Subject: Rover for slope and rubble surveys, five a year

Hello,

We survey quarry benches, slipped embankments and storm damage, and we build our own field equipment. Our crews shouldn't walk these sites first. We need a hybrid wheel-leg rover: four driven wheels that step on legs rather than run on rims. We expect to build five a year. It earns its keep by coming back every time, so we will pay for a premium machine, though not for show.

It must mount a 180 mm step from a standstill, climb short 30 degree banks and keep all four wheels on the ground when one stands on such a step. On the flat we want 1.5 m/s and 100 mm of clearance under the belly. It carries 3.5 kg of our instruments on its back and runs for 2 hours on a charge. Expect rain, mud and dust, but no wading. No cable may hang outside where brambles catch it.

Its place in the van is 1,100 mm long, 650 wide and 600 high. Two people lift it in, so please stay under 18 kg without instruments.

It must take the units we already use:
- a laser scanner, 60 x 60 mm and 87 high
- two 29 x 29 mm cameras
- a computer, 146 x 102 x 32 mm
- a 162 mm satellite antenna with a 5/8-11 thread, which needs open sky

Scanner and cameras must look from 40 degrees down to 15 degrees up.

A gloved hand must be able to stop the rover from above or from behind, and so must a radio. Either stop has to cut power to everything that moves.

Our workshop is a small machine shop with two fitters. There is no money for production tooling, though small, simple tools that we can make ourselves are fine. Worn parts must change in the field with hand keys.

Regards,
Field Equipment

The designer's answer:

**1. Loads from the step and the bank**

I budget 15.2 kg for the rover but load the structure with 16.7 kg plus 3.5 kg of payload: 20.2 x 9.81 = 198 N, say 200 N. The hard cases are:
- Landing: 200 N on one foot, with 100 N sideways.
- Step: one pair of wheels lifts most of the weight.
- Bank: 200 x sin 30 = 100 N of pull, shared by four wheels.

**2. Five legs, because six start too low for the step**

Foot centres lie on a 178 mm radius and the feet have a 25 mm radius, so the tips run at 203 mm.
- Five legs: standing on two feet, the hub is 178 x cos 36 + 25 = 169 mm high. The next foot's underside is then about 197 mm up, and its centre reaches 40 mm past a wall that the lower foot touches. It lands on a 180 mm step.
- Six legs: standing on two feet, the next foot's underside is only about 154 mm up. From a standstill at the step it pushes against the riser.
- Four legs: they reach higher, but the hub rises and falls by 52 mm at every foot, against 34 mm for five.

**3. One free roll joint instead of springs**

On a rigid frame, a wheel on the step lifts another off the ground. Springs would need four moving arms, each with about 45 mm of travel and a motor on it. Instead, the rear axle rolls freely about the rover's long axis.
- Range needed: a 180 mm step plus 34 mm of leg height tilts one axle by asin(214 / 592) = 21.2 degrees. Leg height alone can tilt the other by 3.3 degrees the opposite way, which makes 24.5. The stops are at 35.
- Bearings: two 25 x 42 x 9, 52 mm apart. Both rear drives at their limit give 32 Nm, but both rear brakes hold 2 x 26 = 52 Nm before they slip, or 52 / 0.052 = 1,000 N on each.
- Stop: a lug with rubber pads. 16 Nm at 31 mm is 516 N on 20 x 14 mm, or 1.8 MPa.

**4. Drives inside the axles**

A motor for each side with chains would have to carry a chain across the roll joint. So each wheel has its own motor, in line inside its axle tube, and the rover steers by running its sides at different speeds. Encoder, brake, motor, gearbox, coupling and bearings fill each half axle from 28 to 283 mm, which sets the 592 mm track.

- Torque: 0.11 Nm x 66 x 70% = 5 Nm continuous. The current limit allows 16 Nm.
- Bank: 100 N x 1.203 m a turn / 2π / 4 = 4.8 Nm for each wheel on average, if they share evenly. Lifting over a foot takes 50 N x (178 x sin 66 + 25 x sin 30) mm = 8.8 Nm, and the rear pair carries more uphill. That is over the rating, so climbs must be short. The limit allows 16 / 0.175 = 91 N on a rear wheel; its real load has to be worked out from the centre of gravity.
- Step: the lever is longest, 178 mm, when the foot on the step is level with the hub. The whole weight on one pair would need 100 N x 0.178 m = 17.8 Nm at each wheel, over the limit. The other pair keeps some of it: with a sixth there, 14.8 Nm is left, for seconds only. That sixth is a guess, so the share must be calculated. Above 16 / 0.178 = 90 N a wheel, the gearboxes need more reduction, for which there is speed in hand. This has to be tested.
- Speed: 95 rpm x 1.203 m = 1.9 m/s.
- Brake: shorted motors slow the rover but don't hold it on a bank, so each motor has a brake that closes without power. If the lower pair carried all the weight on the 30 degree bank, each of its wheels would need 100 N x 175 mm = 17.5 Nm. The brake holds 0.4 Nm x 66 = 26 Nm.
- Coupling: a polyurethane spider for 16 Nm, 32 Nm peak, takes the edge off foot strikes.
- Wheel bearings: two 15 x 28 x 7, 24 mm apart. Landing puts 200 x 45.5 / 24 + 100 x 203 / 24 = 1,225 N on the outer one, about half its static rating.
- Axle to saddle: two 4 mm dowels at 22 mm radius take the 52 Nm of two closed brakes, or 1,182 N and 94 MPa each.

A magnet on each coupling passes a sensor once a turn, so the controller knows where the legs stand.

**5. Wheels that wear mostly at the feet**

The star is 16 mm acetal sheet, routed. It gives more under a blow than aluminium would, and needs no tool. Twenty feet a rover make 100 a year, which pays for one small rubber mould. A foot comes off with one M3 screw, a wheel with one M5.

**6. A body that is frame, heat sink and seal face**

The tub is milled from aluminium, with 5 mm walls and a 3 mm floor. The 25 W computer lies on the floor and cools through it. A welded box would still need its seal faces machined. The lid is ASA, vacuum formed over one simple tool. A bare lid would give the instruments nothing to hold to, so the four posts under it pass through it and end in blind M4 threads, all at one height and 136 x 329 mm apart.

The batteries hang in sealed cases on both sides of the spine, which keeps the weight low. Two packs in series hold 29.6 V x 13 Ah = 385 Wh. The rover draws 150 W on average and its open brakes 32 W, so packs of 10 Ah would last only 296 / 182 = 1.6 h.

**7. A head that turns around its own servo**

Scanner, cameras, lamps and servo share one aluminium bar. The servo holds a fixed pin in the left arm and so turns the head. About 1.1 kg at some 45 mm from the pivot needs 0.5 Nm. The servo gives 1 Nm continuous and 3.1 Nm at stall. The right pin is hollow for the head's cables. A finned sink takes the bar's heat out of the closed nylon head.

**8. Cables inside, stops outside**

Six cables reach the rear through the 28 mm bore of the spine and the 16 mm bore of the roll shaft. With only 35 degrees of twist each way they need no slip ring. The head's two cables lie in a groove inside the right arm.

Right on the rear box, the satellite antenna would have the head and the two rod antennas in its sky. A hollow mast on the box's lid lifts it by 230 mm: its foot is 343 mm above the axle, and the head stays below 327 mm even when tilted up. The antenna's lead runs inside the mast. The stop button stands on a sloping boss whose seat is 15 mm behind the antenna's rim, so a palm reaches it from above and from behind. Button and radio stop are in series with one relay coil, which cuts the motors and the servo and lets the brakes close.

**9. Making five a year**

- Turned aluminium: axle tubes and centres, bearing carriers, roll housing and cover, foot discs, hub plates.
- Turned 7075: roll shaft and coupling hubs.
- Turned stainless: wheel shafts and tilt pins, which carry bearings or seals.
- Milled aluminium: tub, saddles, arms, clamp, heat sink.
- Laser cut: camera bar, face plate, gaskets.
- Nylon powder printing: head, rear box with its mast, battery cases. These are hollow shapes with bosses, in ones and twos.
- Bought: gearmotors with brakes, servo, bearings, seals, packs, sensors, radios, fasteners.

**10. Assembly and service**

1. Build each motor with its flange, and each bearing carrier with its shaft. Slide both into a tube and fit the radial screws.
2. Bolt two tubes and a saddle to each axle centre.
3. Build the roll joint on the bench and bolt it to the rear saddle. Slide the body's clamp over its housing from the front, before the spine closes that way.
4. Bond and pin the spine between the front saddle and the roll housing. Screw on the tub.
5. Hang the batteries, fit the boards and thread the cables.
6. Push both arms into the open head, lower the camera bar over the drive pin and tighten it there. Plug in, close the hood and screw the arms to the tub.
7. Close the lid. Fit out the rear box. Screw the satellite lead to its antenna, draw it down the mast, bolt the antenna on from inside and close the box.
8. Fit the feet to the stars and the stars to the shafts.
9. Test both stops with the wheels off the ground.

For service, each battery case drops out on four screws from below, once the lid is off and the pack's lead unplugged.

**11. Check against the brief**

| Target | Verdict |
|---|---|
| 180 mm step | Met on reach (197 mm). Torque not shown: up to 17.8 Nm against 16, depending on the other pair's share; grip to be tested |
| 30 degree bank | 8.8 of 16 Nm with equal loads; not shown for the heavier rear pair. Motor heat and grip to be tested |
| Four wheels down | Met: 24.5 degrees needed, 35 there |
| 1.5 m/s | Met: 1.9 m/s |
| 100 mm clearance | Met: 127 mm under the roll stop's lug, hubs at their lowest |
| 3.5 kg payload | Four sealed M4 fixing points on the lid's posts take the instruments; the lid's stiffness is to be tested |
| 2 hours | Not shown: 385 Wh / 182 W mean = 2.1 h with the brakes open, but only down to empty. The usual 80% of charge gives 1.7 h, so it needs packs of about 15.4 Ah or a lower draw; to be tested |
| Van space | Met: 936 x 624 mm, or 646 wide when unlike legs make an axle lean, and under 580 high at the antenna |
| Under 18 kg | 15.2 kg budgeted, perhaps 16.7; to be weighed |
| Customer's units | All fit; the satellite antenna stands above the head and the rods. Instruments must stay below it, so they may be 200 mm high |
| View 40 down, 15 up | Met: 47 and 22 |
| Rain, mud, dust | Sealed body and axles; to be tested. Missed at the head, which isn't dust-proof |
| No outside cables | Met |
| Stops | Power cut: met by the circuit; tested on every rover. On the bank the brakes hold 26 Nm where 17.5 is needed; grip to be tested |
| Field repair | Met for feet, wheels and batteries. Open for wheel bearings and seals, which are pressed in: a swap of the whole carrier must be worked out |
| Cost | Not costed |

The model doesn't have the head's dust sealing yet.

Trade-offs I accept, except the head's sealing and the first two, which stay open:
- Without power the brakes stay closed, so a dead rover must be carried, not rolled, off ground where crews shouldn't walk. It needs a hand release for the brakes and a point for a tow line; the buyer must say whether that will do.
- No slipping clutch protects the gearboxes; only the current limit and the spider do. A hard landing on braked wheels can pass a gearbox's 20 Nm before the brake slips. Each drive needs a clutch behind the gearbox that slips between 17.8 and 20 Nm, or a stronger gearbox.
- The head is splash-proof, no more. It must be sealed against quarry dust before release. Still to be worked out are a gasket for the hood's seam where it climbs over the tilt bearings, seals for these bearings and for the cables in the hollow pin, and vents in place of the weep holes.
- The 34 mm rise and fall shakes the cameras.
- On its mast the antenna shakes more than it would on the box: 34 mm between the rear wheels sways it by 358 x 34 / 592 = 21 mm.
- The servo's slot has half a degree of play each way, which the head's weight takes up.
- The legs' rails, about 4.3 mm at their thinnest, need a fatigue test.

design.py (build123d, millimetres) builds the pieces and their assembly, and ends with product, the parts list, where each made piece names the folder of its shop programs. Its other words: bodies: what moves as one, the first standing still; joins: how the copies of a body hold; joints: a tree, each at 0 in the pose drawn; holds_by: the pair that keeps a setting, or hand, or load; lifted: off the floor for this move; stops: copies that meet at the end of a range; couples: gears, screws, belts and cables; rolls: how it runs on the floor; cables: drawn only; order: each copy with the way it comes from, and how far; show: about six seconds of the product at work; along: threaded on before the wire is fixed; wobbles: wheels off centre; carries: the load of its use; yearly: how many are made in a year; spec: the ratings, loads, sizes and flows of such a product; drives: what moves each axis; tools: tool points with their payload; unit: two parts of one bought reducer or screw. Part 1 of 4:

FILE: design.py
"""Hybrid wheel-leg rover: four driven five-leg wheels, a passive roll joint and a tilting sensor head.

Chassis frame: origin in the middle of the front axle, x along it to the rover's left, y backward, z up.
Drive pieces are drawn along their own z, which counts outward from the rover's middle.
"""
import math
from collections import defaultdict, namedtuple
from functools import cache

from build123d import *


# ---------------------------------------------------------------- sizes
TRACK, WHEELBASE = 592, 530
PHASES = (-25, -3.5, 7.5, 0)  # top leg forward of upright: front right, front left, rear right, rear left
ROLL_RANGE, TILT_UP, TILT_DOWN = 35, 22, 47  # to the stops
RATIO = 66
ALU, HARD_ALU, STAINLESS = "aluminium 6061-T6", "aluminium 7075-T6", "stainless steel 303"

# Leg star and feet
LEGS, STAR_T = 5, 16
STAR_Z = TRACK / 2 - STAR_T / 2
LOOP_OUT, LOOP_IN = (95, 87, 27.5), (93.5, 78.5, 23)  # ellipses: centre's radius, half length, half width
ARCH_AT, ARCH_R, ARCH_WALL, WINDOW_FROM = 129, 48, 4, 34
TEETH, TOOTH_PITCH, TOOTH_H = 10, 10, 1.5
STAR_FILLET = 2.5  # the cutter rounds the inside corners
TIP_AT, TIP_R = 185, 9  # tongue inside the foot
FOOT_AT, FOOT_R, FOOT_W, FOOT_HEEL = 178, 25, 32, 162
TREADS, TREAD_STEP, TREAD_R = 7, 22, 2.2
DISC_D, DISC_T, DISC_SEAT, DISC_NECK, FOOT_SQUEEZE = 14, 2.5, 12.5, 8, 0.5
SLEEVE_D, SLEEVE_END, NUT_KEY, NUT_SOCKET = 5, 0.1 - STAR_T / 2, 4, 3  # the foot nut's sleeve through the leg, and its hexagon socket
HUB_PLATE_D, HUB_PLATE_T = 26, 2
PILOT_D, DOWEL_AT = 12, 11.5  # five dowels drive the star

# Axles
FLANGE_AT, FLANGE_T, FLANGE_W, FLANGE_R, FLANGE_BOLT, FLANGE_BLANK = 53, 3, 48, 5, 19, 64
CENTRE_D, RIB_D, TUBE_D, TUBE_END = 44, 45, 42, 274
RIB_FROM, RIB_TO, RIB_PITCH, RIB_GAP = 73, 125, 4, 1.5
NOSE_END, NOSE_D = 283, 33

# Wheel drive
MOTOR_D, MOTOR_SEAT, TUBE_BORE, SPIGOT_D = 38, 38.1, 39, 41
ENCODER_Z, BRAKE_Z, MOTOR_Z, GEAR_Z, GEAR_FACE, GEAR_PILOT, GEAR_BOLT = 28, 42, 78, 142, 189, 22, 15
MOTOR_FLANGE_T, RADIAL_ANGLES, TUBE_SINK, INNER_SINK = 8, (90, 180), 9.5, 6.6
LEAD_WAY_W, LEAD_WAY_R = 5.4, 19.3  # groove for the index sensor's flat cable
COUPLING_D, COUPLING_Z, COUPLING_L, HUB_L, JAW_L, JAW_IN, JAW_ANGLE = 30, 191.5, 53, 20, 11, 16, 30
NECK_D, NECK_L = 21, 6  # each hub's neck reaches into the motor flange or up to the circlip
STUB_D, INDEX_AT, INDEX_MAGNET = 12, 12.5, (3, 4)
KEY_W, KEY_L, KEY_FLOOR, KEY_ROOF = 4, 18, 3.5, 7.8  # DIN 6885 A 4 x 4 x 18; floor and roof of its ways, from the axis
WHEEL_BEARING = (15, 28, 7)  # 6902
CARRIER_Z, OUTER_BEARING_Z, CARRIER_SCREW_Z, CARRIER_RING_Z, SEAL_D = 247, 271, 260, 267, 18
INDEX_D, INDEX_BORE, INDEX_SCREW, INDEX_PLUG, PCB_T = 38.4, 23, 16.5, 16, 1.6  # DIN 471 asks 22.6 for the circlip's lugs

# Saddles, spine and roll joint
DECK_Z = 28  # underside of the tub and of the rear box
SADDLE_W, SADDLE_FROM, SADDLE_TO, SADDLE_LOW, SADDLE_BOLT = 62, 12, 48, -20, 22
SADDLE_SCREWS = [(x, y) for x in (-24, 24) for y in (22, 41)]
SADDLE_DOWEL, DOWEL_D, DOWEL_L, SADDLE_EAR, SADDLE_SINK = 14, 4, 10, (84, 12), 6  # the rear saddle has ears for the roll shaft's flange
DUCT_D, DUCT_Y, SOCKET, DUCT_GROOVE = 20, 31, 6, (22, 26.4, 1.15)  # for a 22 x 1.5 O-ring
SPINE_D, SPINE_WALL, SPINE_END = 32, 2, 364
SPINE_PLUG, SPINE_PINS = (28.3, 30), (63, 352)  # the front saddle's spigot; cross pins clock both ends
ROLL_BEARING = (25, 42, 9)  # 61905
HOUSING_D, HOUSING_FROM, HOUSING_TO, COLLAR_D, COLLAR_T, COVER_T, COVER_BOLT = 48, 340, 459, 64, 5, 6, 28
COVER_SPIGOT, GLAND = 3, (2.8, 0.8)  # gland of a 1 mm O-ring round a spigot: how much wider, how deep
ROLL_BEARING_Y, ROLL_NOSE_Y, ROLL_SENSOR_Y, ROLL_BORE, ROLL_SEAL = 395, 372, 377, 16, (30, 37, 4)
ROLL_MAGNET, DISTANCE_T, RELIEF_D = (19, 23), 4, 24.6  # the locknut and the bearings pass over the magnet ring
ROLL_FACE = WHEELBASE - SADDLE_TO
ROLL_FLANGE_D, ROLL_FLANGE_T, ROLL_FLAT, SENSOR_SCREW = 86, 15, 26, (-18, ROLL_SENSOR_Y)
ROLL_BOLTS = [(x, z) for x in (-35, 35) for z in (-12, 12)]  # outside the cover, where a driver reaches them
LUG_W, LUG_IN, LUG_OUT, LUG_END, STOP_PAD, NOTCH_IN, NOTCH_R = 16, 21, 42, ROLL_FACE - 1, (20, 14, 5), 19, 3.3
CLAMP_W, CLAMP_FROM, CLAMP_TO, CLAMP_GAP = 66, 368, 394, 1
CLAMP_SCREWS = [(x, y) for x in (-28.5, 28.5) for y in (374, 388)]

# Body
TUB_W, TUB_FRONT, TUB_REAR, TUB_R, TUB_CHAMFER, TUB_TOP = 204, -33, 415, 20, 18, 77
TUB_WALL, TUB_FLOOR, LIP_IN, LIP_H, TUB_STEPS, TUB_STEP, STEP_R = 5, 3, 3.2, 6, 4, 3.5, 8.5
FLOOR_Z = DECK_Z + TUB_FLOOR
FIN_Z, FIN_PITCH, FINS, FIN_GAP, FIN_DEPTH = 53, 5, 5, 2, 1.5
EDGE_BREAK = 0.3  # on the tub's fins, rim and lip
GASKET_T, GASKET_GAP, LID_IN, LID_WALL, LID_DRAFT, LID_EDGE = 3, 2, 0.3, 2.2, 3, 12
GASKET_SINK = (GASKET_T - GASKET_GAP) / 2  # gaskets are drawn unsqueezed, in the middle of their gap
ROOF = [(TUB_FRONT, 104), (98, 127), (230, 134), (TUB_REAR, 134)]
POST_X, POST_Y = 68, (55, 384)
POST_NECK = (12, 138)  # each post passes through the lid: diameter, and height of the instruments' seat
CASE_X, CASE_W, CASE_H, CASE_R, CASE_FROM, CASE_TO, CASE_WALL = 54.5, 53, 60, 8, 75, 361, 2
CAP_L, CAP_SPIGOT, CAP_END, CASE_RIM = 21, 6, 4, (58, 4)  # each case is a trough, whose rim is sealed against the tub
CASE_EAR, EAR_SCREW, EAR_COLLAR, GUSSET, CLINCH_D = (40, 12, 8), (12, 6), 8, (4, 20), 5.4  # it hangs by four screws from below
PACK, PAD = (47.5, 231, 50), (16, 200, 5)  # the case's screws squeeze the pads to 4
PACK_LEAD, PACK_HOLE_D = (66.5, 345), 22  # an XT60 plug passes the grommet

# Electronics
BOARD_Z = DECK_Z + 12
DRIVE_BOARD, DRIVE_HOLES, DRIVE_AT = (56, 80), (48, 72), (55, 152)
DRIVE_PLUGS = {"motor": -13, "power": 1.5, "bus": 14.2, "sensor": 14.2}  # along the board's +y edge; the sensor's is underneath
POWER_BOARD, POWER_HOLES, POWER_Y, FUSE_AT, FUSE_PEG = (108, 92), (100, 84), 349, (28, 31.5), 2.4
POWER_PLUGS = {"right pack": (-12, 38), "left pack": (8, 38), "switch": (46, -4), "charge": (46, 5), "stop": (-6, -41), "computer": (10, -41), "head": (38, -41), "bus": (24, -41),
               "front right": (-45, -3), "front left": (-45, 7), "rear right": (-45, 17), "rear left": (-45, 27),
               "front right bus": (-35, -41), "front left bus": (-22, -41), "rear right bus": (-41, -32), "rear left bus": (-28, -32)}
PC, PC_Y, PC_HOLES = (146, 102, 32), 249, (44, 84)
PC_PORTS = {"inertial": (-10, 14), "satellite": (0, 21)}  # (x, z) on its front
PC_TOP_PORTS = {"supply": (10, 30), "bus": (24, 30), "roll": (58, 30), "head": (-56, -30)}
IMU, IMU_Y, IMU_HOLES = (58, 58, 22), 79, (48, 48)
GROMMET_D = 12  # the head's plugs pass
SWITCH_Y, CHARGE_Y, PANEL_Z, SPOT_FACE = 312, 336, 63, (20, 2)  # main switch and charge socket in the left wall, clear of the rolling rear
PANEL_SEAL, PANEL_GAP = (12, 17, 1), 0.8

# Rear box and antennas
BOX_W, BOX_FROM, BOX_TO, BOX_TOP, BOX_R, BOX_WALL, BOX_STEP, BOX_LID_T = 80, 434, 560, 104, 8, 2.5, (479, 44), 7
BOX_FLOOR_Z, BOX_LID_Z, BOX_BOSS_D, BOX_COLLAR_D = DECK_Z + 4, BOX_TOP + GASKET_GAP, 11.5, 8
BOX_SCREWS = [(x, BOX_FROM + 6) for x in (-34, 34)]
BOX_LUGS, BOX_LUG = [(x, BOX_TO + 6) for x in (-26, 26)], (12, 9)  # under the antenna the lid's screws go in from below
STACK_Y, STACK_Z, STACK_GAP, SHELF_T = 490, 52, 16, 1.52
STOP_Z, STOP_RISE, STOP_BOSS, STOP_NUT = 52, 40, (30, 80), (20, 3)  # a sloping boss holds the stop button out beyond the antenna
DOME_D, DOME_Y, DOME_RIM, DOME_TOP, DOME_THREAD = 162, 525, 128, 141, 15.875  # 5/8-11 UNC survey thread
DOME_FOOT, DOME_SOCKET, DOME_LEAD_Y, DOME_GROOVE = 64, 9, DOME_Y + 22, (56, 61.4, 1.5)  # its SMA socket clocks it; a 56 x 2 O-ring seals it
MAST_H, MAST_D, MAST_WALL = 230, 66, 3  # part of the rear lid; it lifts the antenna above the tilted head
ROD_X, ROD_Y, ROD_Z, ROD_TOP, ROD_D, SMA = 78, 457, 96, 179, 9, 6.35  # SMA: 1/4-36 UNS

# Arms, as (y, z)
PIVOT_Y, PIVOT_Z, BOSS_R, ARM_T, ARM_FILLET, ARM_EDGE = -55, 250, 21, 8, 3.5, 1.5
ARM_X = TUB_W / 2
ARM_BACK = [(172, 52), (83, 183), (-47, 269.4)]
ARM_CHIN, ARM_FRONT = (-68.5, 234), [(-27, 199), (13, 134), (28, 52)]
LOW_WINDOW = [(132, 76), (97, 141), (50, 190), (25, 146), (35, 112), (41, 76)]
HIGH_WINDOW = [(43, 201), (9, 224), (-31, 243), (-31, 216), (-3, 187), (17, 156)]
ARM_SCREWS, ARM_SCREW_Z = (42, 85, 125), 65
WALL_BOSS_R, WALL_BOSS_IN = 12, 14  # bosses inside the tub keep the arms' threads blind
GROOVE, GROOVE_W, GROOVE_DEPTH = [(-23, 249), (74, 180), (152, 64)], 6, 5  # cable way
PLUG_HOLE, ENTRY, STRIP_T = (PIVOT_Y + 18, PIVOT_Z + 0.5), (149.5, 70), 1.5
CAP_ROWS = [(0, 19, 34, 8), (5, 18.5, 30, 8), (9.5, 15, 23, 7.5), (12.5, 9, 15, 6), (13.5, 4, 11, 3)]  # height, radius, tail, its radius
CAP_WALL, CAP_SEAT, CAP_BOSSES = 1.5, 4.5, [(PIVOT_Y - 4, PIVOT_Z + 13), (PIVOT_Y - 4, PIVOT_Z - 13)]
TILT_BEARING, CUP_D = (15, 24, 5), 27  # 6802, in a cup that is bonded into the shell
PIN_TIP, PIN_FLATS, IDLER_TIP, IDLER_BORE, SLOT_FLARE = 84.5, 8, 93, 12, 1.5
FLATS_PLAY = 0.12  # off the drive pin's flats; the head's weight takes it up
PIN_KEY, PIN_KEY_FLOOR, PIN_KEY_ROOF = (3, 6), 5.7, 8.9  # DIN 6885 A 3 x 3 x 6, which clocks the drive pin
TILT_STOP, TILT_STOP_IN, TILT_SLOT = (22, -45), 6, (4.6, 4)  # a dowel in each arm (radius, angle) runs in a blind slot of the shell

# Head
HEAD_W, HEAD_FRONT, HEAD_REAR, HEAD_LOW, HEAD_SEAM, HEAD_R, HEAD_WALL, EAR_R = 202, -151, -24, 188, 256, 14, 2.5, 16
SEAM_LIP, SEAM_PLAY, LENS_SEAL, SCANNER_SEAL = (1.5, 3), 0.3, (28, 33, 1), (58, 63.8, 2)
BROW = [(-154, HEAD_SEAM), (-148, 274), (-127, 291)]
CROWN, SHOULDER_R = [(-160, 290), (-100, 287), (HEAD_REAR, 270)], 16
EYE_Z, EYE_X, LENS_D, LAMP_PITCH, LAMP_D = 213.5, 73.5, 29, 29, 26.5
FACE_Y, FACE_T, FACE, FACE_MOUTH = -146, 1.9, (182, 37), (188, 42)
SCANNER_Y, SCANNER_W, SCANNER_H, WINDOW_D, RING_D = -86, 60, 87, 45, 62
CAMERA_W, CAMERA_Y, CAMERA_BACK = 29, -118, -92
BAR_Z, BAR_T, BAR_FRONT, BAR_REAR, BAR_W = EYE_Z + CAMERA_W / 2, 4.76, -128, -39, 176
BAR_POSTS, BAR_FLOAT_D = [(-44, -118), (44, -118), (-37, -46), (37, -46)], 4  # the bar floats on its screws until the drive pin has placed it
SINK_Z, SINK_H, SINK_T, SINK_FINS, SINK_FIN, SINK_PITCH = 228, 50, 3, 13, (2, 18), 9  # heat sink on the back of the head
SINK_TONGUE, SINK_SCREWS = (50, 29, 6), [(-15, -46), (15, -46)]  # it reaches in under the bar
HOOD_POSTS = [(-51, -136), (51, -136), (-62, -33), (62, -33)]
CAMERA_SCREWS = [(-8, -113), (8, -113), (0, -102)]
SCANNER_SCREWS = [(x, SCANNER_Y + y) for x in (-20, 20) for y in (-20, 20)]
SERVO_X, SERVO_Y, HORN_T, HORN_BOLT = (41, 76.5), (PIVOT_Y - 39, PIVOT_Y + 11.6), 4, 8
SERVO_SCREWS = [(x, y) for x in (49, 69) for y in (-80, -52)]
LAMP_BOARD, LAMP_RISE, LAMP_SCREW_X = (90, 58), 8, 14.5
LAMP_PLUGS = {"power": (-34, 29), "data": (-19, 29), "servo": (30, 29),  # above the bar, where a finger reaches them
              "right camera": (-35, 7), "left camera": (35, 7), "scanner": (35, -12)}

# ---------------------------------------------------------------- features that many pieces share
LEAD_IN = 0.5
PITCH = {2: 0.4, 2.5: 0.45, 3: 0.5, 4: 0.7, 5: 0.8, 12: 1, 16: 1}
CLEAR = {2: 2.4, 2.5: 2.9, 3: 3.4, 4: 4.5, 5: 5.5}
UP, DOWN, LEFT, RIGHT, BACK, AHEAD = (0, 0, 1), (0, 0, -1), (1, 0, 0), (-1, 0, 0), (0, 1, 0), (0, -1, 0)
BASE = (Align.CENTER, Align.CENTER, Align.MIN)
CUT = Mode.SUBTRACT

# kind: "drill", "ream", "flat" (flat bottom), "tap" (blind: depth is the thread's) or "tap through"; sink: a 90 degree countersink's diameter
Bore = namedtuple("Bore", "at along d depth kind sink", defaults=("drill", 0))


def drill(bores):
    """Cuts a list of holes into the part being built."""
    for at, along, d, depth, kind, sink in bores:
        with Locations(Plane(at, z_dir=along)):
            Cylinder(d / 2, depth, align=BASE, mode=CUT)
            if kind == "tap":
                Cylinder((d - PITCH[d]) / 2, depth + 3 * PITCH[d], align=BASE, mode=CUT)
            if sink:
                Cone(sink / 2, d / 2, (sink - d) / 2, align=BASE, mode=CUT)


def polar(r, angle, z=0):
    return r * math.cos(math.radians(angle)), r * math.sin(math.radians(angle)), z


def grid(size, x=0, y=0):
    return [(x + i * size[0] / 2, y + j * size[1] / 2) for i in (-1, 1) for j in (-1, 1)]


def radial(r, angle, z, *sizes):
    return Bore(polar(r, angle, z), polar(-1, angle), *sizes)


def corners(profile):
    """(radius, z) points of a turned profile given as (diameter, z) or (diameter, z, chamfer)."""
    points, out = [Vector(p[0] / 2, p[1]) for p in profile], []
    for k, (here, given) in enumerate(zip(points, profile)):
        sides = (points[k - 1], points[(k + 1) % len(points)])
        out += [here + (side - here).normalized() * given[2] for side in sides] if len(given) > 2 else [here]
    return [(p.X, p.Y) for p in out]


def half_section(profile):
    with BuildSketch(Plane.XZ) as sketch:
        with BuildLine():
            Polyline(corners(profile), close=True)
        make_face()
    return sketch.sketch


def ring(bore, outside, z0, z1, edge=0.3):
    return [(bore, z0, edge), (outside, z0, edge), (outside, z1, edge), (bore, z1, edge)]


def turned(profile, bores=()):
    with BuildPart() as part:
        revolve(half_section(profile), Axis.Z)
        drill(bores)
    return part.part


def span(x, y, z, mode=Mode.ADD):
    """A box between these limits."""
    with Locations((sum(x) / 2, sum(y) / 2, sum(z) / 2)):
        Box(abs(x[1] - x[0]), abs(y[1] - y[0]), abs(z[1] - z[0]), mode=mode)


def stud(at, along, d, length, mode=Mode.ADD):
    with Locations(Plane(at, z_dir=along)):
        Cylinder(d / 2, length, align=BASE, mode=mode)


def lead_in(at, along, d):
    """Chamfers the mouth of a bore."""
    with Locations(Plane(at, z_dir=along)):
        Cone(d / 2 + LEAD_IN, d / 2, LEAD_IN, align=BASE, mode=CUT)


def nearest(items, points):
    return [items.sort_by_distance(p)[0] for p in points]


# ---------------------------------------------------------------- wheels
LEG_ANGLES = [360 / LEGS * k for k in range(LEGS)]
GAP_ANGLES = [a + 180 / LEGS for a in LEG_ANGLES]


def loop_width(u, loop=LOOP_OUT):
    return loop[2] * math.sqrt(1 - ((u - loop[0]) / loop[1]) ** 2)


def flank():
    """One side of a leg from the arch's middle to the tongue: (point, whether it is an inside corner)."""
    cx, cy, _ = polar(ARCH_AT, GAP_ANGLES[0])
    line = lambda u: Vector(u, cy - math.sqrt(ARCH_R ** 2 - (u - cx) ** 2) if u < cx else loop_width(u))
    u = polar(ARCH_AT - ARCH_R, GAP_ANGLES[0])[0]
    points = [(line(u), True)]
    for k in range(TEETH):
        for _ in range(4):
            u += TOOTH_PITCH / 4 * (line(u + 0.1) - line(u)).normalized().X
        way = (line(u + 0.1) - line(u)).normalized()
        points += [(line(u) + (Vector(-way.Y, way.X) - way * 1.2) * TOOTH_H, False), (line(u), True)]
    return points + [(Vector(FOOT_HEEL, loop_width(FOOT_HEEL)), False)]


def tongue(grow=0):
    """The leg's tip, which the foot is pushed over."""
    heel = (FOOT_HEEL, loop_width(FOOT_HEEL) + grow)
    with BuildSketch() as sketch:
        with BuildLine():
            neck = (TIP_AT + 2.5, TIP_R - 0.4 + grow)
            Polyline(neck, heel, (heel[0], -heel[1]), (neck[0], -neck[1]))
            ThreePointArc(neck, (TIP_AT + TIP_R + grow, 0), (neck[0], -neck[1]))
        make_face()
    return sketch.sketch


@cache
def star_outline():
    side = flank()
    leg = [(Vector(p.X, -p.Y), inside) for p, inside in side] + side[:0:-1]
    rim = [(p.rotate(Axis.Z, a), inside) for a in LEG_ANGLES for p, inside in leg]
    with BuildSketch() as window:  # between two loops and their arch
        Polygon((0, 0), polar(ARCH_AT, 0)[:2], polar(ARCH_AT, LEG_ANGLES[1])[:2], align=None)
        with Locations(polar(ARCH_AT, GAP_ANGLES[0])):
            Circle(ARCH_R + ARCH_WALL, mode=CUT)
        with PolarLocations(LOOP_OUT[0], LEGS):
            Ellipse(*LOOP_OUT[1:], mode=CUT)
        Circle(WINDOW_FROM, mode=CUT)
        fillet(window.vertices(), STAR_FILLET)
    with BuildSketch() as sketch:
        Polygon(*[p for p, _ in rim], align=None)
        fillet(nearest(sketch.vertices(), [p for p, inside in rim if inside]), STAR_FILLET)
        with PolarLocations(0, LEGS):
            add(tongue())
            add(window.sketch, mode=CUT)
        with PolarLocations(LOOP_IN[0], LEGS):
            Ellipse(*LOOP_IN[1:], mode=CUT)
    return sketch.sketch


STAR_BORES = [*[Bore(polar(DOWEL_AT, a), UP, 3.1, STAR_T) for a in GAP_ANGLES], *[Bore(polar(TIP_AT, a), UP, SLEEVE_D + 0.1, STAR_T) for a in LEG_ANGLES]]


@cache
def make_leg_star():
    with BuildPart() as part:
        extrude(star_outline(), STAR_T, dir=UP)
        stud((0, 0, 0), UP, PILOT_D, STAR_T, CUT)
        lead_in((0, 0, 0), UP, PILOT_D)
        drill(STAR_BORES)
    return part.part


def foot_outline(treads=True):
    with BuildSketch() as sketch:
        with Locations((FOOT_AT, 0)):
            Circle(FOOT_R)
        with Locations((FOOT_HEEL, 0)):
            Rectangle(FOOT_AT - FOOT_HEEL, 2 * FOOT_R, align=(Align.MIN, Align.CENTER))
            Rectangle(20, 3 * FOOT_R, align=(Align.MAX, Align.CENTER), mode=CUT)
        fillet(sketch.vertices().group_by(Axis.X)[0], 7)
        with Locations((LOOP_IN[0] + LOOP_IN[1] - 15, 0)):
            Circle(15, mode=CUT)
        if treads:
            with Locations((FOOT_AT, 0)), PolarLocations(FOOT_R, TREADS, -TREAD_STEP * (TREADS - 1) / 2, TREAD_STEP * TREADS):
                Circle(TREAD_R, mode=CUT)
    return sketch.sketch


def foot_slot():
    """The room for the leg's tip, which the mould's slide forms."""
    with BuildPart() as part:
        extrude(tongue(0.1), STAR_T / 2, both=True)
    return part.part


@cache
def make_foot():
    with BuildPart() as part:
        extrude(foot_outline(), FOOT_W / 2, both=True)
        add(foot_slot(), mode=CUT)
        for side in (1, -1):
            with BuildSketch(Plane.XY.offset(side * FOOT_W / 2)):  # dished cheek
                with Locations((FOOT_AT, 0)):
                    Circle(FOOT_R - 5)
                with Locations((FOOT_HEEL + 4, 0)):
                    Rectangle(20, 3 * FOOT_R, align=(Align.MAX, Align.CENTER), mode=CUT)
            extrude(amount=-1.5 * side, mode=CUT)
            stud((TIP_AT, 0, side * (DISC_SEAT + FOOT_SQUEEZE)), (0, 0, side), DISC_D + 0.4, FOOT_W, CUT)
        stud((TIP_AT, 0, -FOOT_W), UP, DISC_NECK + 0.2, 2 * FOOT_W, CUT)
    return part.part


DISC_TOP = DISC_SEAT + DISC_T
DISC_OUTSIDE = [(DISC_NECK, STAR_T / 2, 0.3), (DISC_NECK, DISC_SEAT), (DISC_D, DISC_SEAT), (DISC_D, DISC_TOP, 0.5)]
FOOT_DISC = [(0, STAR_T / 2), *DISC_OUTSIDE, (0, DISC_TOP)]
FOOT_DISC_BORES = [Bore((0, 0, DISC_TOP), DOWN, CLEAR[3], DISC_TOP - STAR_T / 2, sink=6.8)]
FOOT_NUT = [(0, SLEEVE_END), (SLEEVE_D, SLEEVE_END, 0.3), (SLEEVE_D, STAR_T / 2), *DISC_OUTSIDE, (0, DISC_TOP)]
FOOT_NUT_BORES = [Bore((0, 0, SLEEVE_END), UP, 3, 10, "tap")]
HUB_PLATE = [(0, 0), (HUB_PLATE_D, 0), (HUB_PLATE_D, HUB_PLATE_T, 1), (0, HUB_PLATE_T)]
HUB_PLATE_BORES = [Bore((0, 0, HUB_PLATE_T), DOWN, CLEAR[5], HUB_PLATE_T)]


@cache
def make_foot_disc():
    return turned(FOOT_DISC, FOOT_DISC_BORES)


@cache
def make_foot_nut():
    with BuildPart() as part:
        revolve(half_section(FOOT_NUT), Axis.Z)
        with BuildSketch(Plane.XY.offset(DISC_TOP)):
            RegularPolygon(NUT_KEY / 2, 6, major_radius=False)
        extrude(amount=-NUT_SOCKET, mode=CUT)
        drill(FOOT_NUT_BORES)
    return part.part


@cache
def make_hub_plate():
    return turned(HUB_PLATE, HUB_PLATE_BORES)


# ---------------------------------------------------------------- wheel drives
COUPLING_END = COUPLING_Z + COUPLING_L
SHAFT_SHOULDER, SHAFT_FLANGE, SHAFT_END = OUTER_BEARING_Z + WHEEL_BEARING[2], NOSE_END + 0.5, STAR_Z + STAR_T - 0.5
CLIP_GROOVE = (14.3, 1.1)  # DIN 471, 15 mm
WHEEL_SHAFT = [(0, COUPLING_END - HUB_L), (STUB_D - 0.02, COUPLING_END - HUB_L, 0.5), (STUB_D - 0.02, COUPLING_END), (WHEEL_BEARING[0], COUPLING_END, 0.3),
               (WHEEL_BEARING[0], CARRIER_Z - CLIP_GROOVE[1]), (CLIP_GROOVE[0], CARRIER_Z - CLIP_GROOVE[1]), (CLIP_GROOVE[0], CARRIER_Z), (WHEEL_BEARING[0], CARRIER_Z),
               (WHEEL_BEARING[0], SHAFT_SHOULDER), (SEAL_D, SHAFT_SHOULDER, 0.4), (SEAL_D, SHAFT_FLANGE), (30, SHAFT_FLANGE, 0.5), (30, STAR_Z, 0.3),
               (PILOT_D - 0.04, STAR_Z), (PILOT_D - 0.04, SHAFT_END, 0.8), (0, SHAFT_END)]
WHEEL_SHAFT_BORES = [Bore((0, 0, SHAFT_END), DOWN, 5, 12, "tap"), *[Bore(polar(DOWEL_AT, a, STAR_Z), DOWN, 2.97, STAR_Z - SHAFT_FLANGE, "ream") for a in GAP_ANGLES]]


def keyway(middle, side, key=(KEY_W, KEY_L), floor=KEY_FLOOR):
    """Cuts the way for a key whose middle is at that z; it runs out at the shaft's end on that side."""
    width, length = key
    with BuildSketch(Plane.YZ.offset(floor)) as sketch:
        with Locations((0, middle + side * length / 2)):
            SlotOverall(2 * length, width, rotation=90)
    extrude(sketch.sketch, width, dir=LEFT, mode=CUT)


@cache
def make_wheel_shaft():
    with BuildPart() as part:
        revolve(half_section(WHEEL_SHAFT), Axis.Z)
        keyway(COUPLING_END - HUB_L / 2, -1)
        drill(WHEEL_SHAFT_BORES)
    return part.part


SLIP_D = TUBE_BORE - 0.05
CARRIER = [(WHEEL_BEARING[1], CARRIER_Z, 0.3), (SLIP_D, CARRIER_Z, 0.6), (SLIP_D, CARRIER_RING_Z), (36.6, CARRIER_RING_Z), (36.6, CARRIER_RING_Z + 2),
           (SLIP_D, CARRIER_RING_Z + 2), (SLIP_D, TUBE_END), (TUBE_D, TUBE_END), (TUBE_D, TUBE_END + 2), (NOSE_D, NOSE_END), (WHEEL_BEARING[1], NOSE_END, 0.5),
           (WHEEL_BEARING[1], OUTER_BEARING_Z), (25, OUTER_BEARING_Z), (25, CARRIER_Z + WHEEL_BEARING[2]), (WHEEL_BEARING[1], CARRIER_Z + WHEEL_BEARING[2])]
INDEX_ANGLES = (60, 240)
CARRIER_BORES = [*[radial(SLIP_D / 2, a, CARRIER_SCREW_Z, 4, 7.5, "tap through", INNER_SINK) for a in RADIAL_ANGLES],
                 *[Bore(polar(INDEX_SCREW, a, CARRIER_Z), UP, 2, 5.2, "tap") for a in INDEX_ANGLES]]


@cache
def make_bearing_carrier():
    return turned(CARRIER, CARRIER_BORES)


def sectors(count, start, angle):
    """Ring sectors between the jaws' inner and outer circles."""
    with BuildSketch() as sketch:
        with PolarLocations(0, count, start):
            Polygon((0, 0), polar(COUPLING_D, -angle / 2)[:2], polar(COUPLING_D, angle / 2)[:2], align=None)
        Circle(JAW_IN / 2, mode=CUT)
        Circle(COUPLING_D / 2, mode=Mode.INTERSECT)
    return sketch.sketch


SET_SCREW_Z = (NECK_L + HUB_L) / 2
COUPLING_HUB = [(STUB_D, 0, 0.4), (NECK_D, 0, 0.4), (NECK_D, NECK_L), (COUPLING_D, NECK_L, 0.4), (COUPLING_D, HUB_L + JAW_L, 0.4), (JAW_IN, HUB_L + JAW_L), (JAW_IN, HUB_L), (STUB_D, HUB_L)]
COUPLING_HUB_BORES = [radial(COUPLING_D / 2, 0, SET_SCREW_Z, 4, 9.5, "tap through"), Bore(polar(INDEX_AT, 180, NECK_L), UP, INDEX_MAGNET[0] + 0.1, INDEX_MAGNET[1], "flat")]


@cache
def make_coupling_hub():
    with BuildPart() as part:
        revolve(half_section(COUPLING_HUB), Axis.Z)
        with BuildSketch(Plane.XY.offset(HUB_L)):
            Circle(COUPLING_D)
            with PolarLocations(0, 3, 60):  # the keyway lies between two jaws
                Polygon(polar(2, 0)[:2], polar(5, -JAW_ANGLE / 2)[:2], polar(18, -JAW_ANGLE / 2)[:2], polar(18, JAW_ANGLE / 2)[:2], polar(5, JAW_ANGLE / 2)[:2], align=None, mode=CUT)
        extrude(amount=JAW_L, mode=CUT)
        span((0, KEY_ROOF), (-KEY_W / 2, KEY_W / 2), (0, HUB_L), CUT)
        drill(COUPLING_HUB_BORES)
    return part.part


MOTOR_FLANGE_Z, FLANGE_FLAT = GEAR_FACE + MOTOR_FLANGE_T / 2, 18.5
MOTOR_FLANGE = ring(GEAR_PILOT + 0.03, SLIP_D, GEAR_FACE, GEAR_FACE + MOTOR_FLANGE_T, 0.25)
GEAR_ANGLES, GEAR_SEAT = (45, 135, 225, 315), GEAR_FACE + MOTOR_FLANGE_T - 3.5
MOTOR_FLANGE_BORES = [*[Bore(polar(GEAR_BOLT, a, GEAR_FACE + MOTOR_FLANGE_T), DOWN, d, depth, kind) for a in GEAR_ANGLES for d, depth, kind in ((CLEAR[3], MOTOR_FLANGE_T, "drill"), (6, 3.5, "flat"))],
                      *[radial(SLIP_D / 2, a, MOTOR_FLANGE_Z, 4, 9, "tap through", INNER_SINK) for a in RADIAL_ANGLES]]


@cache
def make_motor_flange():
    with BuildPart() as part:
        revolve(half_section(MOTOR_FLANGE), Axis.Z)
        span((FLANGE_FLAT, 25), (-10, 10), (GEAR_FACE, GEAR_FACE + MOTOR_FLANGE_T), CUT)  # the flat cable passes here
        drill(MOTOR_FLANGE_BORES)
    return part.part


def flange_corners():
    """What is milled off a round flange to leave it square."""
    with BuildSketch() as sketch:
        Circle(FLANGE_BLANK)
        RectangleRounded(FLANGE_W, FLANGE_W, FLANGE_R, mode=CUT)
    return sketch.sketch


FLANGE_BOLTS = grid((2 * FLANGE_BOLT, 2 * FLANGE_BOLT))
RIB_GROOVES = [p for z in range(RIB_FROM + 2, RIB_TO - 2, RIB_PITCH) for p in ((RIB_D, z), (TUBE_D, z), (TUBE_D, z + RIB_GAP), (RIB_D, z + RIB_GAP))]
AXLE_TUBE = [(MOTOR_SEAT, FLANGE_AT - 3), (SPIGOT_D - 0.04, FLANGE_AT - 3, 0.3), (SPIGOT_D - 0.04, FLANGE_AT), (FLANGE_BLANK, FLANGE_AT), (FLANGE_BLANK, FLANGE_AT + FLANGE_T),
             (CENTRE_D, FLANGE_AT + FLANGE_T), (CENTRE_D, RIB_FROM), (RIB_D, RIB_FROM), *RIB_GROOVES, (RIB_D, RIB_TO), (TUBE_D, RIB_TO), (TUBE_D, TUBE_END),
             (TUBE_BORE, TUBE_END, 0.5), (TUBE_BORE, GEAR_FACE), (MOTOR_SEAT, GEAR_FACE)]
AXLE_TUBE_BORES = [*[Bore((x, y, FLANGE_AT), UP, CLEAR[4], FLANGE_T) for x, y in FLANGE_BOLTS],
                   *[radial(TUBE_D / 2, a, z, CLEAR[4], 3, "drill", TUBE_SINK) for a in RADIAL_ANGLES for z in (MOTOR_FLANGE_Z, CARRIER_SCREW_Z)]]


@cache
def make_axle_tube():
    with BuildPart() as part:
        revolve(half_section(AXLE_TUBE), Axis.Z)
        extrude(Pos(0, 0, FLANGE_AT) * flange_corners(), FLANGE_T, dir=UP, mode=CUT)
        span((0, LEAD_WAY_R), (-LEAD_WAY_W / 2, LEAD_WAY_W / 2), (0, GEAR_FACE), CUT)
        drill(AXLE_TUBE_BORES)
    return part.part


def gland(bore, z):
    """The step for an O-ring at a bore's mouth."""
    return [(bore + GLAND[0], z), (bore + GLAND[0], z - GLAND[1]), (bore, z - GLAND[1], 0.3)]


CENTRE_END = [(CENTRE_D, FLANGE_AT - FLANGE_T), (FLANGE_BLANK, FLANGE_AT - FLANGE_T), (FLANGE_BLANK, FLANGE_AT), *gland(SPIGOT_D, FLANGE_AT),
              (SPIGOT_D, FLANGE_AT - 3.5), (39.5, FLANGE_AT - 3.5), (39.5, 27), (24, 27, 0.5)]
AXLE_CENTRE = CENTRE_END + [(p[0], -p[1], *p[2:]) for p in CENTRE_END[::-1]]
AXLE_CENTRE_BORES = [*[Bore((x, y, side * FLANGE_AT), (0, 0, -side), CLEAR[4], FLANGE_T) for side in (1, -1) for x, y in FLANGE_BOLTS],
                     radial(CENTRE_D / 2, 0, 0, 18, 16), *[radial(CENTRE_D / 2, 0, side * SADDLE_BOLT, 5, 11, "tap through") for side in (1, -1)],
                     *[radial(CENTRE_D / 2, 0, side * SADDLE_DOWEL, DOWEL_D - 0.03, 11, "ream") for side in (1, -1)]]


@cache
def make_axle_centre():
    with BuildPart() as part:
        revolve(half_section(AXLE_CENTRE), Axis.Z)
        extrude(flange_corners(), FLANGE_AT, both=True, mode=CUT)
        drill(AXLE_CENTRE_BORES)
    return part.part


def board(size, holes, d=3.2, r=2, t=PCB_T, middle=(0, 0)):
    with BuildPart() as part:
        with BuildSketch():
            with Locations(middle):
                RectangleRounded(*size, r)
            with Locations(holes):
                Circle(d / 2, mode=CUT)
        extrude(amount=t)
    return part.part


INDEX_HOLES = [polar(INDEX_SCREW, -a)[:2] for a in INDEX_ANGLES]


@cache
def make_index_board():
    with BuildPart() as part:
        with BuildSketch():
            Circle(INDEX_D / 2)
            Circle(INDEX_BORE / 2, mode=CUT)
            with Locations(INDEX_HOLES):
                Circle(1.1, mode=CUT)
        extrude(amount=PCB_T)
    return part.part


# ---------------------------------------------------------------- saddles, spine and roll joint
# A liquid gasket seals each saddle to its axle, and the rear one to the roll shaft's flange
PLUG_END, SPINE_BORE, SPINE_SEAT = SADDLE_TO + SPINE_PLUG[1], SPINE_D - 2 * SPINE_WALL, 26
COMMON_BORES = [Bore((0, DUCT_Y, DECK_Z), DOWN, DUCT_D - 2, DECK_Z, "flat"), *[Bore((x, y, DECK_Z), DOWN, 5, 11.5, "tap") for x, y in SADDLE_SCREWS],
                *[Bore((x, SADDLE_TO, 0), AHEAD, CLEAR[5], SADDLE_TO - SADDLE_FROM) for x in (-SADDLE_BOLT, SADDLE_BOLT)],
                *[Bore((x, CENTRE_D / 2 - 1, 0), BACK, DOWEL_D + 0.1, DOWEL_L / 2 + 1.5, "flat") for x in (-SADDLE_DOWEL, SADDLE_DOWEL)]]
SADDLE_BORES = [Bore((0, PLUG_END, 0), AHEAD, DUCT_D, PLUG_END - CENTRE_D / 2 + 3), *COMMON_BORES,
                Bore((0, SPINE_PINS[0], SPINE_PLUG[0] / 2), DOWN, DOWEL_D - 0.03, SPINE_PLUG[0], "ream")]
REAR_SADDLE_BORES = [Bore((0, SADDLE_TO, 0), AHEAD, DUCT_D, SADDLE_TO - SADDLE_FROM), *COMMON_BORES,
                     *[Bore((x, SADDLE_TO, 0), AHEAD, 9, SADDLE_SINK, "flat") for x in (-SADDLE_BOLT, SADDLE_BOLT)],
                     *[Bore((x, SADDLE_TO, z), AHEAD, 5, SADDLE_EAR[1], "tap through") for x, z in ROLL_BOLTS]]


def saddle_block():
    with BuildPart() as part:
        span((-SADDLE_W / 2, SADDLE_W / 2), (SADDLE_FROM, SADDLE_TO), (SADDLE_LOW, DECK_Z))
        stud((-SADDLE_W, 0, 0), LEFT, CENTRE_D, 2 * SADDLE_W, CUT)
        with BuildSketch(Plane.XY.offset(DECK_Z)), Locations((0, DUCT_Y)):
            Circle(DUCT_GROOVE[1] / 2)
            Circle(DUCT_GROOVE[0] / 2, mode=CUT)
        extrude(amount=-DUCT_GROOVE[2], mode=CUT)
    return part.part


@cache
def make_saddle():
    with BuildPart() as part:
        add(saddle_block())
        stud((0, SADDLE_TO, 0), BACK, *SPINE_PLUG)
        chamfer(part.edges().group_by(Axis.Y)[-1], LEAD_IN)
        drill(SADDLE_BORES)
    return part.part


@cache
def make_rear_saddle():
    with BuildPart() as part:
        add(saddle_block())
        for side in (1, -1):
            span((side * SADDLE_W / 2, side * SADDLE_EAR[0] / 2), (SADDLE_TO - SADDLE_EAR[1], SADDLE_TO), (SADDLE_LOW, DECK_Z))
        stud((0, SADDLE_TO, 0), AHEAD, SPINE_D, SOCKET, CUT)
        lead_in((0, SADDLE_TO, 0), AHEAD, SPINE_D)
        drill(REAR_SADDLE_BORES)
    return part.part


SPINE = [(SPINE_PLUG[0] + 0.1, SADDLE_TO, 0.5), (SPINE_D, SADDLE_TO), (SPINE_D, SPINE_END - SPINE_SEAT), (SPINE_D - 0.1, SPINE_END - SPINE_SEAT), (SPINE_D - 0.1, SPINE_END, 0.5),
         (SPINE_BORE, SPINE_END, 0.5), (SPINE_BORE, PLUG_END + 1), (SPINE_PLUG[0] + 0.1, PLUG_END + 1)]
SPINE_BORES = [radial(SPINE_D / 2, 0, y, DOWEL_D + 0.02, SPINE_D, "ream") for y in SPINE_PINS]
ROLL_HOUSING = [(SPINE_D, HOUSING_FROM, 0.5), (HOUSING_D, HOUSING_FROM, 1), (HOUSING_D, HOUSING_TO - COLLAR_T), (COLLAR_D, HOUSING_TO - COLLAR_T, 0.5), (COLLAR_D, HOUSING_TO, 0.3),
                *gland(ROLL_BEARING[1], HOUSING_TO), (ROLL_BEARING[1], ROLL_BEARING_Y), (39.5, ROLL_BEARING_Y), (39.5, SPINE_END + 3), (28, SPINE_END + 3), (28, SPINE_END), (SPINE_D, SPINE_END)]
COVER_ANGLES = (45, 135, 225, 315)
ROLL_HOUSING_BORES = [radial(HOUSING_D / 2, 0, ROLL_SENSOR_Y, 10.1, 6), radial(HOUSING_D / 2, 0, SPINE_PINS[1], DOWEL_D - 0.03, HOUSING_D, "ream"),
                      *[Bore(polar(COVER_BOLT, a, HOUSING_TO), DOWN, CLEAR[3], COLLAR_T) for a in COVER_ANGLES]]
COVER_END, SPIGOT_END = HOUSING_TO + COVER_T, HOUSING_TO - COVER_SPIGOT
ROLL_COVER = [(38, SPIGOT_END), (ROLL_BEARING[1] - 0.05, SPIGOT_END, 0.3), (ROLL_BEARING[1] - 0.05, HOUSING_TO), (COLLAR_D, HOUSING_TO, 0.3),
              (COLLAR_D, COVER_END + 1), (2 * LUG_OUT, COVER_END + 1), (2 * LUG_OUT, LUG_END, 0.5),
              (2 * LUG_IN, LUG_END), (2 * LUG_IN, COVER_END), (ROLL_SEAL[1], COVER_END, 0.4), (ROLL_SEAL[1], COVER_END - ROLL_SEAL[2]), (33, COVER_END - ROLL_SEAL[2]), (33, HOUSING_TO), (38, HOUSING_TO)]
ROLL_COVER_BORES = [Bore(polar(COVER_BOLT, a, COVER_END), DOWN, 3, COVER_T, "tap through") for a in COVER_ANGLES]
REAR_BEARING_Y = SPIGOT_END - ROLL_BEARING[2]
OUTER_SPACER = ring(38, ROLL_BEARING[1] - 0.1, ROLL_BEARING_Y + ROLL_BEARING[2], REAR_BEARING_Y - 0.1)  # short, so that the cover seats without preloading the bearings
INNER_SPACER = ring(ROLL_BEARING[0] + 0.1, 29, ROLL_BEARING_Y + ROLL_BEARING[2], REAR_BEARING_Y)
NUT_FACE = ROLL_BEARING_Y - DISTANCE_T
DISTANCE_RING = ring(ROLL_BEARING[0] + 0.1, 29, NUT_FACE, ROLL_BEARING_Y, 0.1)  # so that the locknut bears on the inner ring alone
NUT_THREAD = (NUT_FACE - 8, NUT_FACE - 1)  # M25 x 1.5, for a KM5 locknut
RELIEF = (ROLL_BEARING_Y + ROLL_BEARING[2] + 3, REAR_BEARING_Y - 3)
ROLL_SHAFT = [(ROLL_BORE, ROLL_NOSE_Y, 0.5), (ROLL_MAGNET[0], ROLL_NOSE_Y, 0.3), (ROLL_MAGNET[0], NUT_THREAD[0]), (ROLL_BEARING[0], NUT_THREAD[0], 1), (ROLL_BEARING[0], NUT_THREAD[1]),
              (22.8, NUT_THREAD[1]), (22.8, NUT_THREAD[1] + 3), (ROLL_BEARING[0], NUT_THREAD[1] + 3),
              (ROLL_BEARING[0], RELIEF[0]), (RELIEF_D, RELIEF[0]), (RELIEF_D, RELIEF[1]), (ROLL_BEARING[0], RELIEF[1]),
              (ROLL_BEARING[0], SPIGOT_END), (ROLL_SEAL[0], SPIGOT_END, 0.6), (ROLL_SEAL[0], ROLL_FACE - ROLL_FLANGE_T), (ROLL_FLANGE_D, ROLL_FACE - ROLL_FLANGE_T, 0.5), (ROLL_FLANGE_D, ROLL_FACE, 0.3),
              (SPINE_D - 0.04, ROLL_FACE), (SPINE_D - 0.04, ROLL_FACE + SOCKET - 1, 0.5), (ROLL_BORE, ROLL_FACE + SOCKET - 1, 1.5)]
ROLL_SHAFT_BORES = [Bore((up, across, ROLL_FACE), DOWN, CLEAR[5], ROLL_FLANGE_T) for across, up in ROLL_BOLTS]


@cache
def make_spine():
    return turned(SPINE, SPINE_BORES)


@cache
def make_roll_housing():
    return turned(ROLL_HOUSING, ROLL_HOUSING_BORES)


@cache
def make_roll_cover():
    with BuildPart() as part:
        revolve(half_section(ROLL_COVER), Axis.Z)
        with BuildSketch(Plane.XY.offset(COVER_END)):  # of the turned rim only the stop lug is left
            Circle(COLLAR_D)
            Rectangle(COLLAR_D, LUG_W, align=(Align.MAX, Align.CENTER), mode=CUT)
        extrude(amount=LUG_END - COVER_END, mode=CUT)
        drill(ROLL_COVER_BORES)
    return part.part


@cache
def make_stop_pad():
    with BuildPart() as part:
        Box(*STOP_PAD, align=BASE)
    return part.part


@cache
def make_outer_spacer():
    return turned(OUTER_SPACER)


@cache
def make_inner_spacer():
    return turned(INNER_SPACER)


@cache
def make_distance_ring():
    return turned(DISTANCE_RING)


def stop_notch():
    """What the padded lug sweeps out of the shaft's flange."""
    half = LUG_W / 2 + STOP_PAD[2]
    face = lambda side: [Vector(-u, -side * half).rotate(Axis.Z, side * ROLL_RANGE) for u in (0, COLLAR_D)]
    with BuildSketch() as sketch:
        Polygon(*face(-1), *face(1)[::-1], align=None)
        Circle(NOTCH_IN, mode=CUT)
        fillet(sketch.vertices().sort_by(Axis.X)[-2:], NOTCH_R)
    return sketch.sketch


@cache
def make_roll_shaft():
    with BuildPart() as part:
        revolve(half_section(ROLL_SHAFT), Axis.Z)
        extrude(Pos(0, 0, ROLL_FACE) * stop_notch(), ROLL_FLANGE_T, dir=DOWN, mode=CUT)
        span((ROLL_FLAT, COLLAR_D), (-COLLAR_D, COLLAR_D), (COVER_END, WHEELBASE), CUT)  # clears the rear box
        drill(ROLL_SHAFT_BORES)
    return part.part


CLAMP_Y, CLAMP_LUG, PINCH_X = (CLAMP_FROM + CLAMP_TO) / 2, HOUSING_D / 2 + 3.5, CLAMP_W / 2 - 4.5
ROLL_CLAMP_BORES = [Bore((0, ROLL_SENSOR_Y, DECK_Z), DOWN, 10.5, 8), Bore((*SENSOR_SCREW, DECK_Z), DOWN, 3, 7, "tap"), *[Bore((x, y, DECK_Z), DOWN, 4, 8.5, "tap") for x, y in CLAMP_SCREWS],
                    Bore((PINCH_X, CLAMP_Y, -CLAMP_LUG), UP, CLEAR[4], CLAMP_LUG - CLAMP_GAP / 2), Bore((PINCH_X, CLAMP_Y, -CLAMP_LUG), UP, 4, CLAMP_LUG + 9.5, "tap")]


@cache
def make_roll_clamp():
    with BuildPart() as part:
        with BuildSketch(Plane.XZ.offset(-CLAMP_FROM)):
            half, low = CLAMP_W / 2, -CLAMP_LUG
            Polygon((-half, DECK_Z), (-half, -6), (-11.5, low), (half, low), (half, DECK_Z), align=None)
            Circle(HOUSING_D / 2, mode=CUT)
            Rectangle(CLAMP_W, CLAMP_GAP, align=(Align.MIN, Align.CENTER), mode=CUT)
        extrude(amount=CLAMP_TO - CLAMP_FROM, dir=BACK)
        lead_in((0, CLAMP_TO, 0), AHEAD, HOUSING_D)
        drill(ROLL_CLAMP_BORES)
    return part.part


# ---------------------------------------------------------------- body
def tub_outline(inset, z, least=0):
    with BuildSketch(Plane.XY.offset(z)) as sketch:
        with Locations((0, (TUB_FRONT + TUB_REAR) / 2)):
            RectangleRounded(TUB_W - 2 * inset, TUB_REAR - TUB_FRONT - 2 * inset, max(least, TUB_R - inset))
    return sketch.sketch


def tub_hollow(inset, z):
    with BuildSketch() as sketch:
        add(tub_outline(inset, 0, STEP_R))
        if inset < WALL_BOSS_IN:
            with Locations([(s * (ARM_X - WALL_BOSS_IN + WALL_BOSS_R), y) for s in (-1, 1) for y in ARM_SCREWS]):
                Circle(WALL_BOSS_R, mode=CUT)
            fillet(sketch.vertices().filter_by(lambda v: abs(v.X) > ARM_X - inset - 0.01 and ARM_SCREWS[0] - WALL_BOSS_R < v.Y < ARM_SCREWS[-1] + WALL_BOSS_R), STEP_R)
    return Pos(0, 0, z) * sketch.sketch


FIN_GROOVES = [(z - FIN_GAP / 2, z + FIN_GAP / 2) for z in range(FIN_Z, FIN_Z + FINS * FIN_PITCH, FIN_PITCH)]
TERRACES = [(TUB_WALL + k * TUB_STEP, FLOOR_Z + (TUB_STEPS - k) * TUB_STEP) for k in range(TUB_STEPS + 1)]  # the hollow follows the chamfer in steps
CASE_SCREWS = [(s * CASE_X + t * EAR_SCREW[0], y) for s in (-1, 1) for t in (-1, 1) for y in (CASE_FROM - EAR_SCREW[1], CASE_TO + EAR_SCREW[1])]
STANDOFFS = [*grid(DRIVE_HOLES, -DRIVE_AT[0], DRIVE_AT[1]), *grid(DRIVE_HOLES, *DRIVE_AT), *grid(POWER_HOLES, 0, POWER_Y)]
UNIT_SCREWS = [*grid(PC_HOLES, 0, PC_Y), *grid(IMU_HOLES, 0, IMU_Y)]
POSTS = [(s * POST_X, y) for y in POST_Y for s in (-1, 1)]
PACK_LEADS = [(s * PACK_LEAD[0], PACK_LEAD[1]) for s in (-1, 1)]
PANEL_X = TUB_W / 2 - SPOT_FACE[1]
FLOOR_HOLES = [(SADDLE_SCREWS, CLEAR[5]), (CLAMP_SCREWS + POSTS, CLEAR[4]), (CASE_SCREWS, CLINCH_D), ([SENSOR_SCREW], CLEAR[3]), (STANDOFFS, 4.2), ([(0, DUCT_Y)], DUCT_D - 2),
               ([(0, ROLL_SENSOR_Y)], 10.5), (PACK_LEADS, PACK_HOLE_D)]

TUB_BORES = [*[Bore((x, y, DECK_Z), UP, d, TUB_FLOOR) for points, d in FLOOR_HOLES for x, y in points],
             *[Bore((x, y, DECK_Z), UP, CLEAR[3], TUB_FLOOR, sink=6.8) for x, y in UNIT_SCREWS],
             *[Bore((s * ARM_X, y, ARM_SCREW_Z), (-s, 0, 0), 4, 9.2, "tap") for s in (-1, 1) for y in ARM_SCREWS],
             Bore((-ARM_X, *ENTRY), LEFT, GROMMET_D, TUB_WALL),
             *[Bore((TUB_W / 2, y, PANEL_Z), RIGHT, *sizes) for y in (SWITCH_Y, CHARGE_Y) for sizes in ((12.2, TUB_WALL), (*SPOT_FACE, "flat"))]]  # spot faces across the fins, deeper than their grooves


@cache
def make_tub():
    with BuildPart() as part:
        extrude(tub_outline(0, DECK_Z), TUB_TOP - DECK_Z, dir=UP)
        chamfer(part.edges().group_by(Axis.Z)[0], TUB_CHAMFER)
        extrude(tub_outline(LIP_IN, TUB_TOP), LIP_H, dir=UP)
        for z, _ in FIN_GROOVES:
            extrude(tub_outline(-1, z) - tub_outline(FIN_DEPTH, z), FIN_GAP, dir=UP, mode=CUT)
        for inset, z in TERRACES:
            extrude(tub_hollow(inset, z), TUB_TOP, dir=UP, mode=CUT)
        ledges = part.faces().filter_by(Plane.XY).filter_by_position(Axis.Z, FIN_GROOVES[0][0], TUB_TOP)
        chamfer([edge for face in ledges for edge in face.outer_wire().edges()] + part.edges().group_by(Axis.Z)[-1], EDGE_BREAK)
        drill(TUB_BORES)
    return part.part


@cache
def make_lid_gasket():
    with BuildPart() as part:
        extrude(tub_outline(LID_IN, 0) - tub_outline(LIP_IN - 0.2, 0), GASKET_T, dir=UP)
    return part.part


LID_Z = TUB_TOP + GASKET_GAP


@cache
def lid_form(wall=0, below=0):
    """The lid as a solid, less a wall all round; below: how far it runs on under the rim."""
    with BuildPart() as part:
        extrude(tub_outline(LID_IN + wall - below * math.tan(math.radians(LID_DRAFT)), LID_Z - below), 70 + below, dir=UP, taper=LID_DRAFT)
        with BuildSketch(Plane.YZ):
            with BuildLine() as line:
                slope = (ROOF[1][1] - ROOF[0][1]) / (ROOF[1][0] - ROOF[0][0])
                roof = [(ROOF[0][0] - 10, ROOF[0][1] - 10 * slope), *ROOF[1:3], (TUB_REAR + 10, ROOF[3][1])]
                FilletPolyline([(y, z - wall) for y, z in roof], radius=150)
                Polyline((roof[0][0], roof[0][1] - wall), (roof[0][0], 200), (roof[3][0], 200), (roof[3][0], roof[3][1] - wall))
            make_face()
        extrude(amount=TUB_W, both=True, mode=CUT)
        fillet([e for e in part.edges() if e.bounding_box().min.Z > LID_Z + 10 and e.bounding_box().size.X < TUB_W / 2 or e.center().Z > LID_Z + 10 and e.bounding_box().size.X > TUB_W / 2
                and not TUB_FRONT + 20 < e.center().Y < TUB_REAR - 20], LID_EDGE - wall)
    return part.part


@cache
def make_lid():
    with BuildPart() as part:
        add(lid_form())
        add(lid_form(LID_WALL, 2), mode=CUT)
        for x, y in POSTS:
            stud((x, y, LID_Z), UP, POST_NECK[0] + 0.3, POST_NECK[1] - LID_Z, CUT)
    return part.part


def lid_post(y):
    """Bonded into the lid on a jig that sets its foot to the rim, and so the gasket's squeeze."""
    with BuildPart() as part:
        top = min(ROOF[3][1], ROOF[0][1] + (y - ROOF[0][0]) * (ROOF[1][1] - ROOF[0][1]) / (ROOF[1][0] - ROOF[0][0])) - LID_WALL
        revolve(half_section([(0, FLOOR_Z), (10, FLOOR_Z, 0.5), (10, top - 14), (22, top - 4), (22, top + 4), (0, top + 4)]), Axis.Z)
        add(Pos(-POST_X, -y) * lid_form(LID_WALL, 60), mode=Mode.INTERSECT)
        stud((0, 0, top - 4), UP, POST_NECK[0], POST_NECK[1] - top + 4)
        for z, inward in ((FLOOR_Z, UP), (POST_NECK[1], DOWN)):  # blind, so that no water passes
            stud((0, 0, z), inward, 5, 10, CUT)
    return part.part


@cache
def make_front_post():
    return lid_post(POST_Y[0])


@cache
def make_rear_post():
    return lid_post(POST_Y[1])


CASE_TOP, CASE_L = CASE_H / 2 - GASKET_GAP, CASE_TO - CASE_FROM


def case_outline(inset, y):
    """The trough's section, less a wall at its sides and floor."""
    with BuildSketch(Plane.XZ.offset(-y)) as sketch:
        with Locations((0, CASE_TOP)):
            Rectangle(CASE_W - 2 * inset, CASE_H - GASKET_GAP - inset, align=(Align.CENTER, Align.MAX))
        fillet(sketch.vertices().group_by(Axis.Y)[0], CASE_R - inset)
    return sketch.sketch


def case_rim(y):
    span((-CASE_RIM[0] / 2, CASE_RIM[0] / 2), y, (CASE_TOP - CASE_RIM[1], CASE_TOP))


@cache
def make_battery_sleeve():
    half = CASE_L / 2 - CAP_L
    with BuildPart() as part:
        extrude(case_outline(0, 0), half, both=True)
        case_rim((-half, half))
        extrude(case_outline(CASE_WALL, 0), half, both=True, mode=CUT)
    return part.part
